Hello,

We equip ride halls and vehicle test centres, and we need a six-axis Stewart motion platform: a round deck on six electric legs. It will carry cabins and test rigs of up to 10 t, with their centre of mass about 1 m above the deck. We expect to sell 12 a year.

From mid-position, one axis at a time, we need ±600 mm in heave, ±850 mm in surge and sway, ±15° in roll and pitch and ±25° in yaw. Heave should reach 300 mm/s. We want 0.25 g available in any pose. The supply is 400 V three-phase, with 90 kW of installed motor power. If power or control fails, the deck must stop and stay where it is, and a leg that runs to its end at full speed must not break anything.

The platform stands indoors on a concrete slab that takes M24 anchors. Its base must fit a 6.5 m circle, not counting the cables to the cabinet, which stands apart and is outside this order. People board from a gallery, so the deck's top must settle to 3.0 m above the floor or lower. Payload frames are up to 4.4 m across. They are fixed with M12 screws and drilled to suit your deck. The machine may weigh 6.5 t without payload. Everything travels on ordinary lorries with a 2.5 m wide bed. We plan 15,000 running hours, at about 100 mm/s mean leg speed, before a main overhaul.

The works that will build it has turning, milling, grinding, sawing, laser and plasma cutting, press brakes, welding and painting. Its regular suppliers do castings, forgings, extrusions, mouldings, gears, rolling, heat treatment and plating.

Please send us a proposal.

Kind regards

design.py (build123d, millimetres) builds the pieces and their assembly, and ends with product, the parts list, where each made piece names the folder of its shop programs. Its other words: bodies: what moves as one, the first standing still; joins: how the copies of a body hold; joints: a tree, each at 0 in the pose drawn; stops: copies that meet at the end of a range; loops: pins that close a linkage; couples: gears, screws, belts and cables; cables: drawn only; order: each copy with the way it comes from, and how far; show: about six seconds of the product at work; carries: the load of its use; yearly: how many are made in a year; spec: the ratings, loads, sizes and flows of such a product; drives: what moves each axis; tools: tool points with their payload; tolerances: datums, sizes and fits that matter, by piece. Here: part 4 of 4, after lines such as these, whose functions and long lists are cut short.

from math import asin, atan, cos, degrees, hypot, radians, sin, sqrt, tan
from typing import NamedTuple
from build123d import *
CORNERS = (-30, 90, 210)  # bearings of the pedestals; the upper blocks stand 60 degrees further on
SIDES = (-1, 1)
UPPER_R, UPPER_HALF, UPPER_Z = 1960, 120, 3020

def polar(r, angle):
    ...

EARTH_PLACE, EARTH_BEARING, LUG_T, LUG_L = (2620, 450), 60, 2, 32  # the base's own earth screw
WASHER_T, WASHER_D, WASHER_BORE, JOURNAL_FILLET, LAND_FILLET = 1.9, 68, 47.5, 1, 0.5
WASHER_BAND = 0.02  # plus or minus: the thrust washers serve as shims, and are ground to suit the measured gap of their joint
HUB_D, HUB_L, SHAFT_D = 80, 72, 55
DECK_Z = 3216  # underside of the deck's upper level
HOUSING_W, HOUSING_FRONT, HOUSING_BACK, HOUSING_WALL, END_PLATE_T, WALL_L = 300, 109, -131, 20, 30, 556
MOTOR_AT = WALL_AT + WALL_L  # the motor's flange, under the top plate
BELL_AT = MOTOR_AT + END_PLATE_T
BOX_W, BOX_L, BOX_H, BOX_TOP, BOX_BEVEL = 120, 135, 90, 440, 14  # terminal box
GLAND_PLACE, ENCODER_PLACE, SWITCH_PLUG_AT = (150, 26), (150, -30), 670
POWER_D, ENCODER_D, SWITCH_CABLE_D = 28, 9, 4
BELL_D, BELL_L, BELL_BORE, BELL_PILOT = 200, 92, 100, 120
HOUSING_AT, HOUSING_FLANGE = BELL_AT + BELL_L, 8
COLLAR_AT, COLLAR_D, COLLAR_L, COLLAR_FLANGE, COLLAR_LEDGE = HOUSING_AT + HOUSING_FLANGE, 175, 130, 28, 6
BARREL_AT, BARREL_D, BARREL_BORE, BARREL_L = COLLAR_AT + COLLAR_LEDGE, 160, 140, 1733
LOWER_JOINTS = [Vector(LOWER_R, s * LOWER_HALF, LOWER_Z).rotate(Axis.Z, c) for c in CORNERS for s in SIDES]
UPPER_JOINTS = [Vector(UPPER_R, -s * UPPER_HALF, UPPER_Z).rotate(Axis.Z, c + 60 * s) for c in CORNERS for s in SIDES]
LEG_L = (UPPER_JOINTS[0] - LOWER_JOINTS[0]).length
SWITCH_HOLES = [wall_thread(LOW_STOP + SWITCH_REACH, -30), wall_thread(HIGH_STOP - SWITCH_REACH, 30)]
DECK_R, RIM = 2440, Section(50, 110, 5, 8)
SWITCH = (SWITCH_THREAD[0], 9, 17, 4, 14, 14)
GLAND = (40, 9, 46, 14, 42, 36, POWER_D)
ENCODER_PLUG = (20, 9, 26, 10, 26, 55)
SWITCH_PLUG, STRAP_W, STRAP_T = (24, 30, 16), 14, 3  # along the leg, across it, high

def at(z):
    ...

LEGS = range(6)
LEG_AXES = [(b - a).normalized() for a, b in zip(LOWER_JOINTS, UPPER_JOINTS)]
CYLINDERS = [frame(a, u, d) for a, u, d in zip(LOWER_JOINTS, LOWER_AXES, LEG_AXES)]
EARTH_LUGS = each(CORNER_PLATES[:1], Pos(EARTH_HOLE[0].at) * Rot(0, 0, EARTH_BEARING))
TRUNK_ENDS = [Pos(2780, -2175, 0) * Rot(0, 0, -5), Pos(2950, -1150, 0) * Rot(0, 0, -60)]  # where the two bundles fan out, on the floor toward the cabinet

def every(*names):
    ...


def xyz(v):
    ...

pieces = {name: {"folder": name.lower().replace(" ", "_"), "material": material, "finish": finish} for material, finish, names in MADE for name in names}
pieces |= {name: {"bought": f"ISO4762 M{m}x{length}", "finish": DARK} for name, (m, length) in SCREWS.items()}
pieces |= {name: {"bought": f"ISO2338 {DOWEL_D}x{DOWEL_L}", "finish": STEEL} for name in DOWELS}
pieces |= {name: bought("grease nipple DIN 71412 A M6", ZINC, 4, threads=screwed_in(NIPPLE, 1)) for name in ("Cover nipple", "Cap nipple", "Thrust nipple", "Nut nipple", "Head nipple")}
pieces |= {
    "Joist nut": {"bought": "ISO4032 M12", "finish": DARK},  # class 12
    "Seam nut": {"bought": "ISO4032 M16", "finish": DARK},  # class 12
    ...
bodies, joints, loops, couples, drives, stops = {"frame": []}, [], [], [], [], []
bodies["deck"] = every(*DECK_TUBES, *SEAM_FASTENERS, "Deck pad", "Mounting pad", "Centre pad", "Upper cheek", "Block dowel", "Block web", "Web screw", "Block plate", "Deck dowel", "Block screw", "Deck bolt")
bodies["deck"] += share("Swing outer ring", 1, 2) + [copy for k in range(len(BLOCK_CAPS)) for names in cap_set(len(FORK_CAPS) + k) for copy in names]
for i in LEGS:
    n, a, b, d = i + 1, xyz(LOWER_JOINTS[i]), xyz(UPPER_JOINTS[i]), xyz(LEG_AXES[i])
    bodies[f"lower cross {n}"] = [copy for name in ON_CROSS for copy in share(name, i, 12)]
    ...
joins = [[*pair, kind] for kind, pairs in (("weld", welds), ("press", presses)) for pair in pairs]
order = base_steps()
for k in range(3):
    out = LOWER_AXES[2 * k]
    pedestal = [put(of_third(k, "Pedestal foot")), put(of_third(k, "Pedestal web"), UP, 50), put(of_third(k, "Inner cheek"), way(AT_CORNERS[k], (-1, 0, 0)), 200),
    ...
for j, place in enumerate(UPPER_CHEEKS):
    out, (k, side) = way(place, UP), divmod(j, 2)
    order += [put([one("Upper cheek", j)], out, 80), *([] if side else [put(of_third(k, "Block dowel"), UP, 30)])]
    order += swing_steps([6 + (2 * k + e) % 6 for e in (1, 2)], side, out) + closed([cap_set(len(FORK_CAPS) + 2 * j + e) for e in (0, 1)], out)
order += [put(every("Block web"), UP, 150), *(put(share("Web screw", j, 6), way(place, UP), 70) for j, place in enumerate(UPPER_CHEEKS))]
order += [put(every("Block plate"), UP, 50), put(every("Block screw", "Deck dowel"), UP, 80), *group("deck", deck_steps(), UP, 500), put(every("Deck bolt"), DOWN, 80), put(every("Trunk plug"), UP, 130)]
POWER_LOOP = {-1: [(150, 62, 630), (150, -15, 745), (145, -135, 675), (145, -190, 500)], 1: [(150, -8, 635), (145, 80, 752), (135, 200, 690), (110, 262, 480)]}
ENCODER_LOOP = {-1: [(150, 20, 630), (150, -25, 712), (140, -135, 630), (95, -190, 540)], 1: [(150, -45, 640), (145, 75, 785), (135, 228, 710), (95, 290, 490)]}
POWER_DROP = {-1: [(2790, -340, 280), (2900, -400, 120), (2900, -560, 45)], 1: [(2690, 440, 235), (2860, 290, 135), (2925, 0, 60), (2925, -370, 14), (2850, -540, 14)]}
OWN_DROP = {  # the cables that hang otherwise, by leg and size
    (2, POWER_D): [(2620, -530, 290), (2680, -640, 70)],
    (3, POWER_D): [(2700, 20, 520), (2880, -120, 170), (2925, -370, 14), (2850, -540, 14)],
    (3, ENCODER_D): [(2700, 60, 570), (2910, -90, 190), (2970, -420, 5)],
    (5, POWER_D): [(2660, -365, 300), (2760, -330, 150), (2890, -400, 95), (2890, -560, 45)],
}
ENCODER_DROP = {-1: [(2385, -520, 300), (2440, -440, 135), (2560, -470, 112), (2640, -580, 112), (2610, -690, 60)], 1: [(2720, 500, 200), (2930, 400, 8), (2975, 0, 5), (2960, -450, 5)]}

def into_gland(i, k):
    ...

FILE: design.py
def floor_run(i, lane):
    """From a corner to its trunk plug. Lanes 0 and 1 are the power cables of a pair, 2 and 3 its encoder cables."""
    step, z = (0, 34, 62, 76)[lane], (POWER_D if lane < 2 else ENCODER_D) / 2
    spread = ((-16, 30), (16, 30), (-38, 50), (38, 50))[lane]
    if i < 2:  # out along the front side, round a loop of slack, and back into the sleeve
        out, back = -1905 + step, -2120 - step
        bend = [(x - 800, y + (out + back) / 2, z) for x, y in (polar((out - back) / 2, a) for a in range(90, 271, 45))]
        line = [(x, out, z) for x in (1600, 900, 0, -500, -700)] + bend + [(x, back, z) for x in (-700, -500, 0, 900, 1600)]
    elif i < 4:
        line = [xyz(Vector(1900 + step, t, z).rotate(Axis.Z, 30)) for t in (1700, 500, -700, -1600)]
    else:
        line, spread = [(-1700, -1850 - step, z), (-900, -2210 - step, z), (500, -2190 - step, z), (1500, -2180 - step, z)], (spread[0] * (1 if lane < 2 else 0.3), spread[1] + 32)
    return line + [xyz((TRUNK_ENDS[2 <= i < 4] * Pos(x, *spread)).position) for x in ((-200, 0) if 2 <= i < 4 else (-620, -100, 0))] + into_gland(i, lane // 2)


def cable(d, finish, points, first=None):
    """Through (body, point) pairs; between its ends it heads from the point before to the point after, and level where it lies on the floor."""
    spots = [Vector(p) for body, p in points]
    ways = [first or (spots[1] - spots[0]).normalized(), *((b - a).normalized() for a, b in zip(spots, spots[2:])), (spots[-1] - spots[-2]).normalized()]
    ways = [Vector(w.X, w.Y).normalized() if p.Z < d else w for p, w in zip(spots, ways)]
    return {"d": d, "finish": finish, "through": [[body, xyz(p), xyz(w)] for (body, _), p, w in zip(points, spots, ways)]}


def motor_cable(i, d, finish, start, loop, drop, lane):
    s, hand = SIDES[i % 2], 1 if i < 4 else -1  # the third corner's cables leave toward its other side
    points = [(f"cylinder {i + 1}", (CYLINDERS[i] * Pos(*p)).position) for p in (start, *loop[-1 if i == 3 else s])]  # those of the fourth leg loop toward its neighbour
    points += [("frame", Vector(r, hand * t, z).rotate(Axis.Z, CORNERS[i // 2])) for r, t, z in OWN_DROP.get((i, d), drop[s * hand])]
    return cable(d, finish, points + [("frame", p) for p in floor_run(i, lane + (s * hand < 0))], LEG_AXES[i])


def earth_lead():
    over_the_edge = [(EARTH_LUGS[0] * Pos(x, y, z)).position for x, y, z in ((LUG_L, 0, 5.5), (LUG_L + 60, 0, 8), (200, -40, 0))]
    return cable(7, "#b9c630 plastic", [("frame", p) for p in over_the_edge + [(TRUNK_ENDS[1] * Pos(x, 0, 66)).position for x in (-200, 0)] + into_gland(2, 2)])


PLUG_MIDDLE = HOUSING_FRONT + (STRAP_T + SWITCH_PLUG[2]) / 2
BRANCH_LEAD = [(PLUG_MIDDLE, 0, SWITCH_PLUG_AT - SWITCH_PLUG[0] / 2), (PLUG_MIDDLE, 0, SWITCH_PLUG_AT - 50), (PLUG_MIDDLE, ENCODER_PLACE[1], BOX_TOP + 80),
               (ENCODER_PLACE[0] - ENCODER_PLUG[4] / 2, ENCODER_PLACE[1], BOX_TOP + 40)]


def leg_lead(i, line):
    return cable(SWITCH_CABLE_D, "#d8d9d4 plastic", [(f"cylinder {i + 1}", (CYLINDERS[i] * Pos(p)).position) for p in line])


def switch_lead(i, j):
    bore, top = SWITCH_HOLES[j], BARREL_D / 2 + SWITCH[5]
    side, z = -Vector(bore.along), bore.at[2] + BARREL_AT
    along = [(top - 5, z - SWITCH[4] / 2), *((BARREL_D / 2 + 4, h) for h in range(round(z) - 80, COLLAR_AT + COLLAR_L + 40, -140)), (COLLAR_D / 2 + 5, COLLAR_AT + COLLAR_L),
             (BELL_D / 2 + 5, COLLAR_AT + COLLAR_FLANGE), (BELL_D / 2 + 5, HOUSING_AT - 20)]
    line = [side * r + Vector(0, 0, h) for r, h in along] + [Vector(HOUSING_FRONT + 8, side.Y * 90, BELL_AT), Vector(PLUG_MIDDLE, side.Y * 80, MOTOR_AT - 30), Vector(PLUG_MIDDLE, SIDES[j] * SWITCH_PLUG[1] / 2, SWITCH_PLUG_AT)]
    return leg_lead(i, line)


cables = [motor_cable(i, POWER_D, "#f08a2c rubber", (*GLAND_PLACE, BOX_TOP + GLAND[5]), POWER_LOOP, POWER_DROP, 0) for i in LEGS]
cables += [motor_cable(i, ENCODER_D, "#3f9a4a rubber", (*ENCODER_PLACE, BOX_TOP + ENCODER_PLUG[5]), ENCODER_LOOP, ENCODER_DROP, 2) for i in LEGS]
cables += [switch_lead(i, j) for i in LEGS for j in (0, 1)] + [leg_lead(i, BRANCH_LEAD) for i in LEGS] + [earth_lead()]
cables.append(cable(96, "#f0e9e6 rubber", [("frame", (TRUNK_ENDS[0] * Pos(x, 0, 48)).position) for x in (-620, 0)]))  # the sleeve round the front bundle


# ---------------------------------------------------------------- show
def pose(x=0, y=0, z=0, roll=0, pitch=0, yaw=0):
    """The six leg strokes that put the deck there."""
    move = Pos(x, y, z + UPPER_Z) * Rot(roll, pitch, yaw) * at(-UPPER_Z)
    return {"move": {f"leg {i + 1}.slide": round(((move * Pos(UPPER_JOINTS[i])).position - LOWER_JOINTS[i]).length - LEG_L, 1) for i in LEGS}, "seconds": 1}


product = {
    "name": "Six-axis electric motion platform, 10 t",
    "yearly": 12,
    "pieces": pieces,
    "bodies": bodies,
    "joins": joins,
    "joints": joints,
    "loops": loops,
    "couples": couples,
    "stops": stops,
    "drives": drives,
    # The payload is bolted to all pads. Standing on the centre pads alone, 10 t give 170 MPa and 8 mm of sag: safe, but not for endless cycling.
    "tools": [{"on": "Centre pad-1", "at": [0, 0, DECK_Z + RIM.h], "payload_kg": 10000}],
    "carries": [{"on": every("Mounting pad", "Centre pad"), "newtons": 98100}],
    "tolerances": {"Thrust washer": {"datums": [[SHAFT_D / 2, 0, 0]], "features": [{"at": [SHAFT_D / 2, 0, WASHER_T], "place": WASHER_BAND}]}},
    "cables": cables,
    "order": order,
    "show": [pose(z=-600), pose(z=650), pose(roll=12), pose(pitch=-12), pose(yaw=15), pose(x=400, y=-250), pose()],
    "spec": {"grams": 5800000, "volts": 400, "watts": 90000},
}
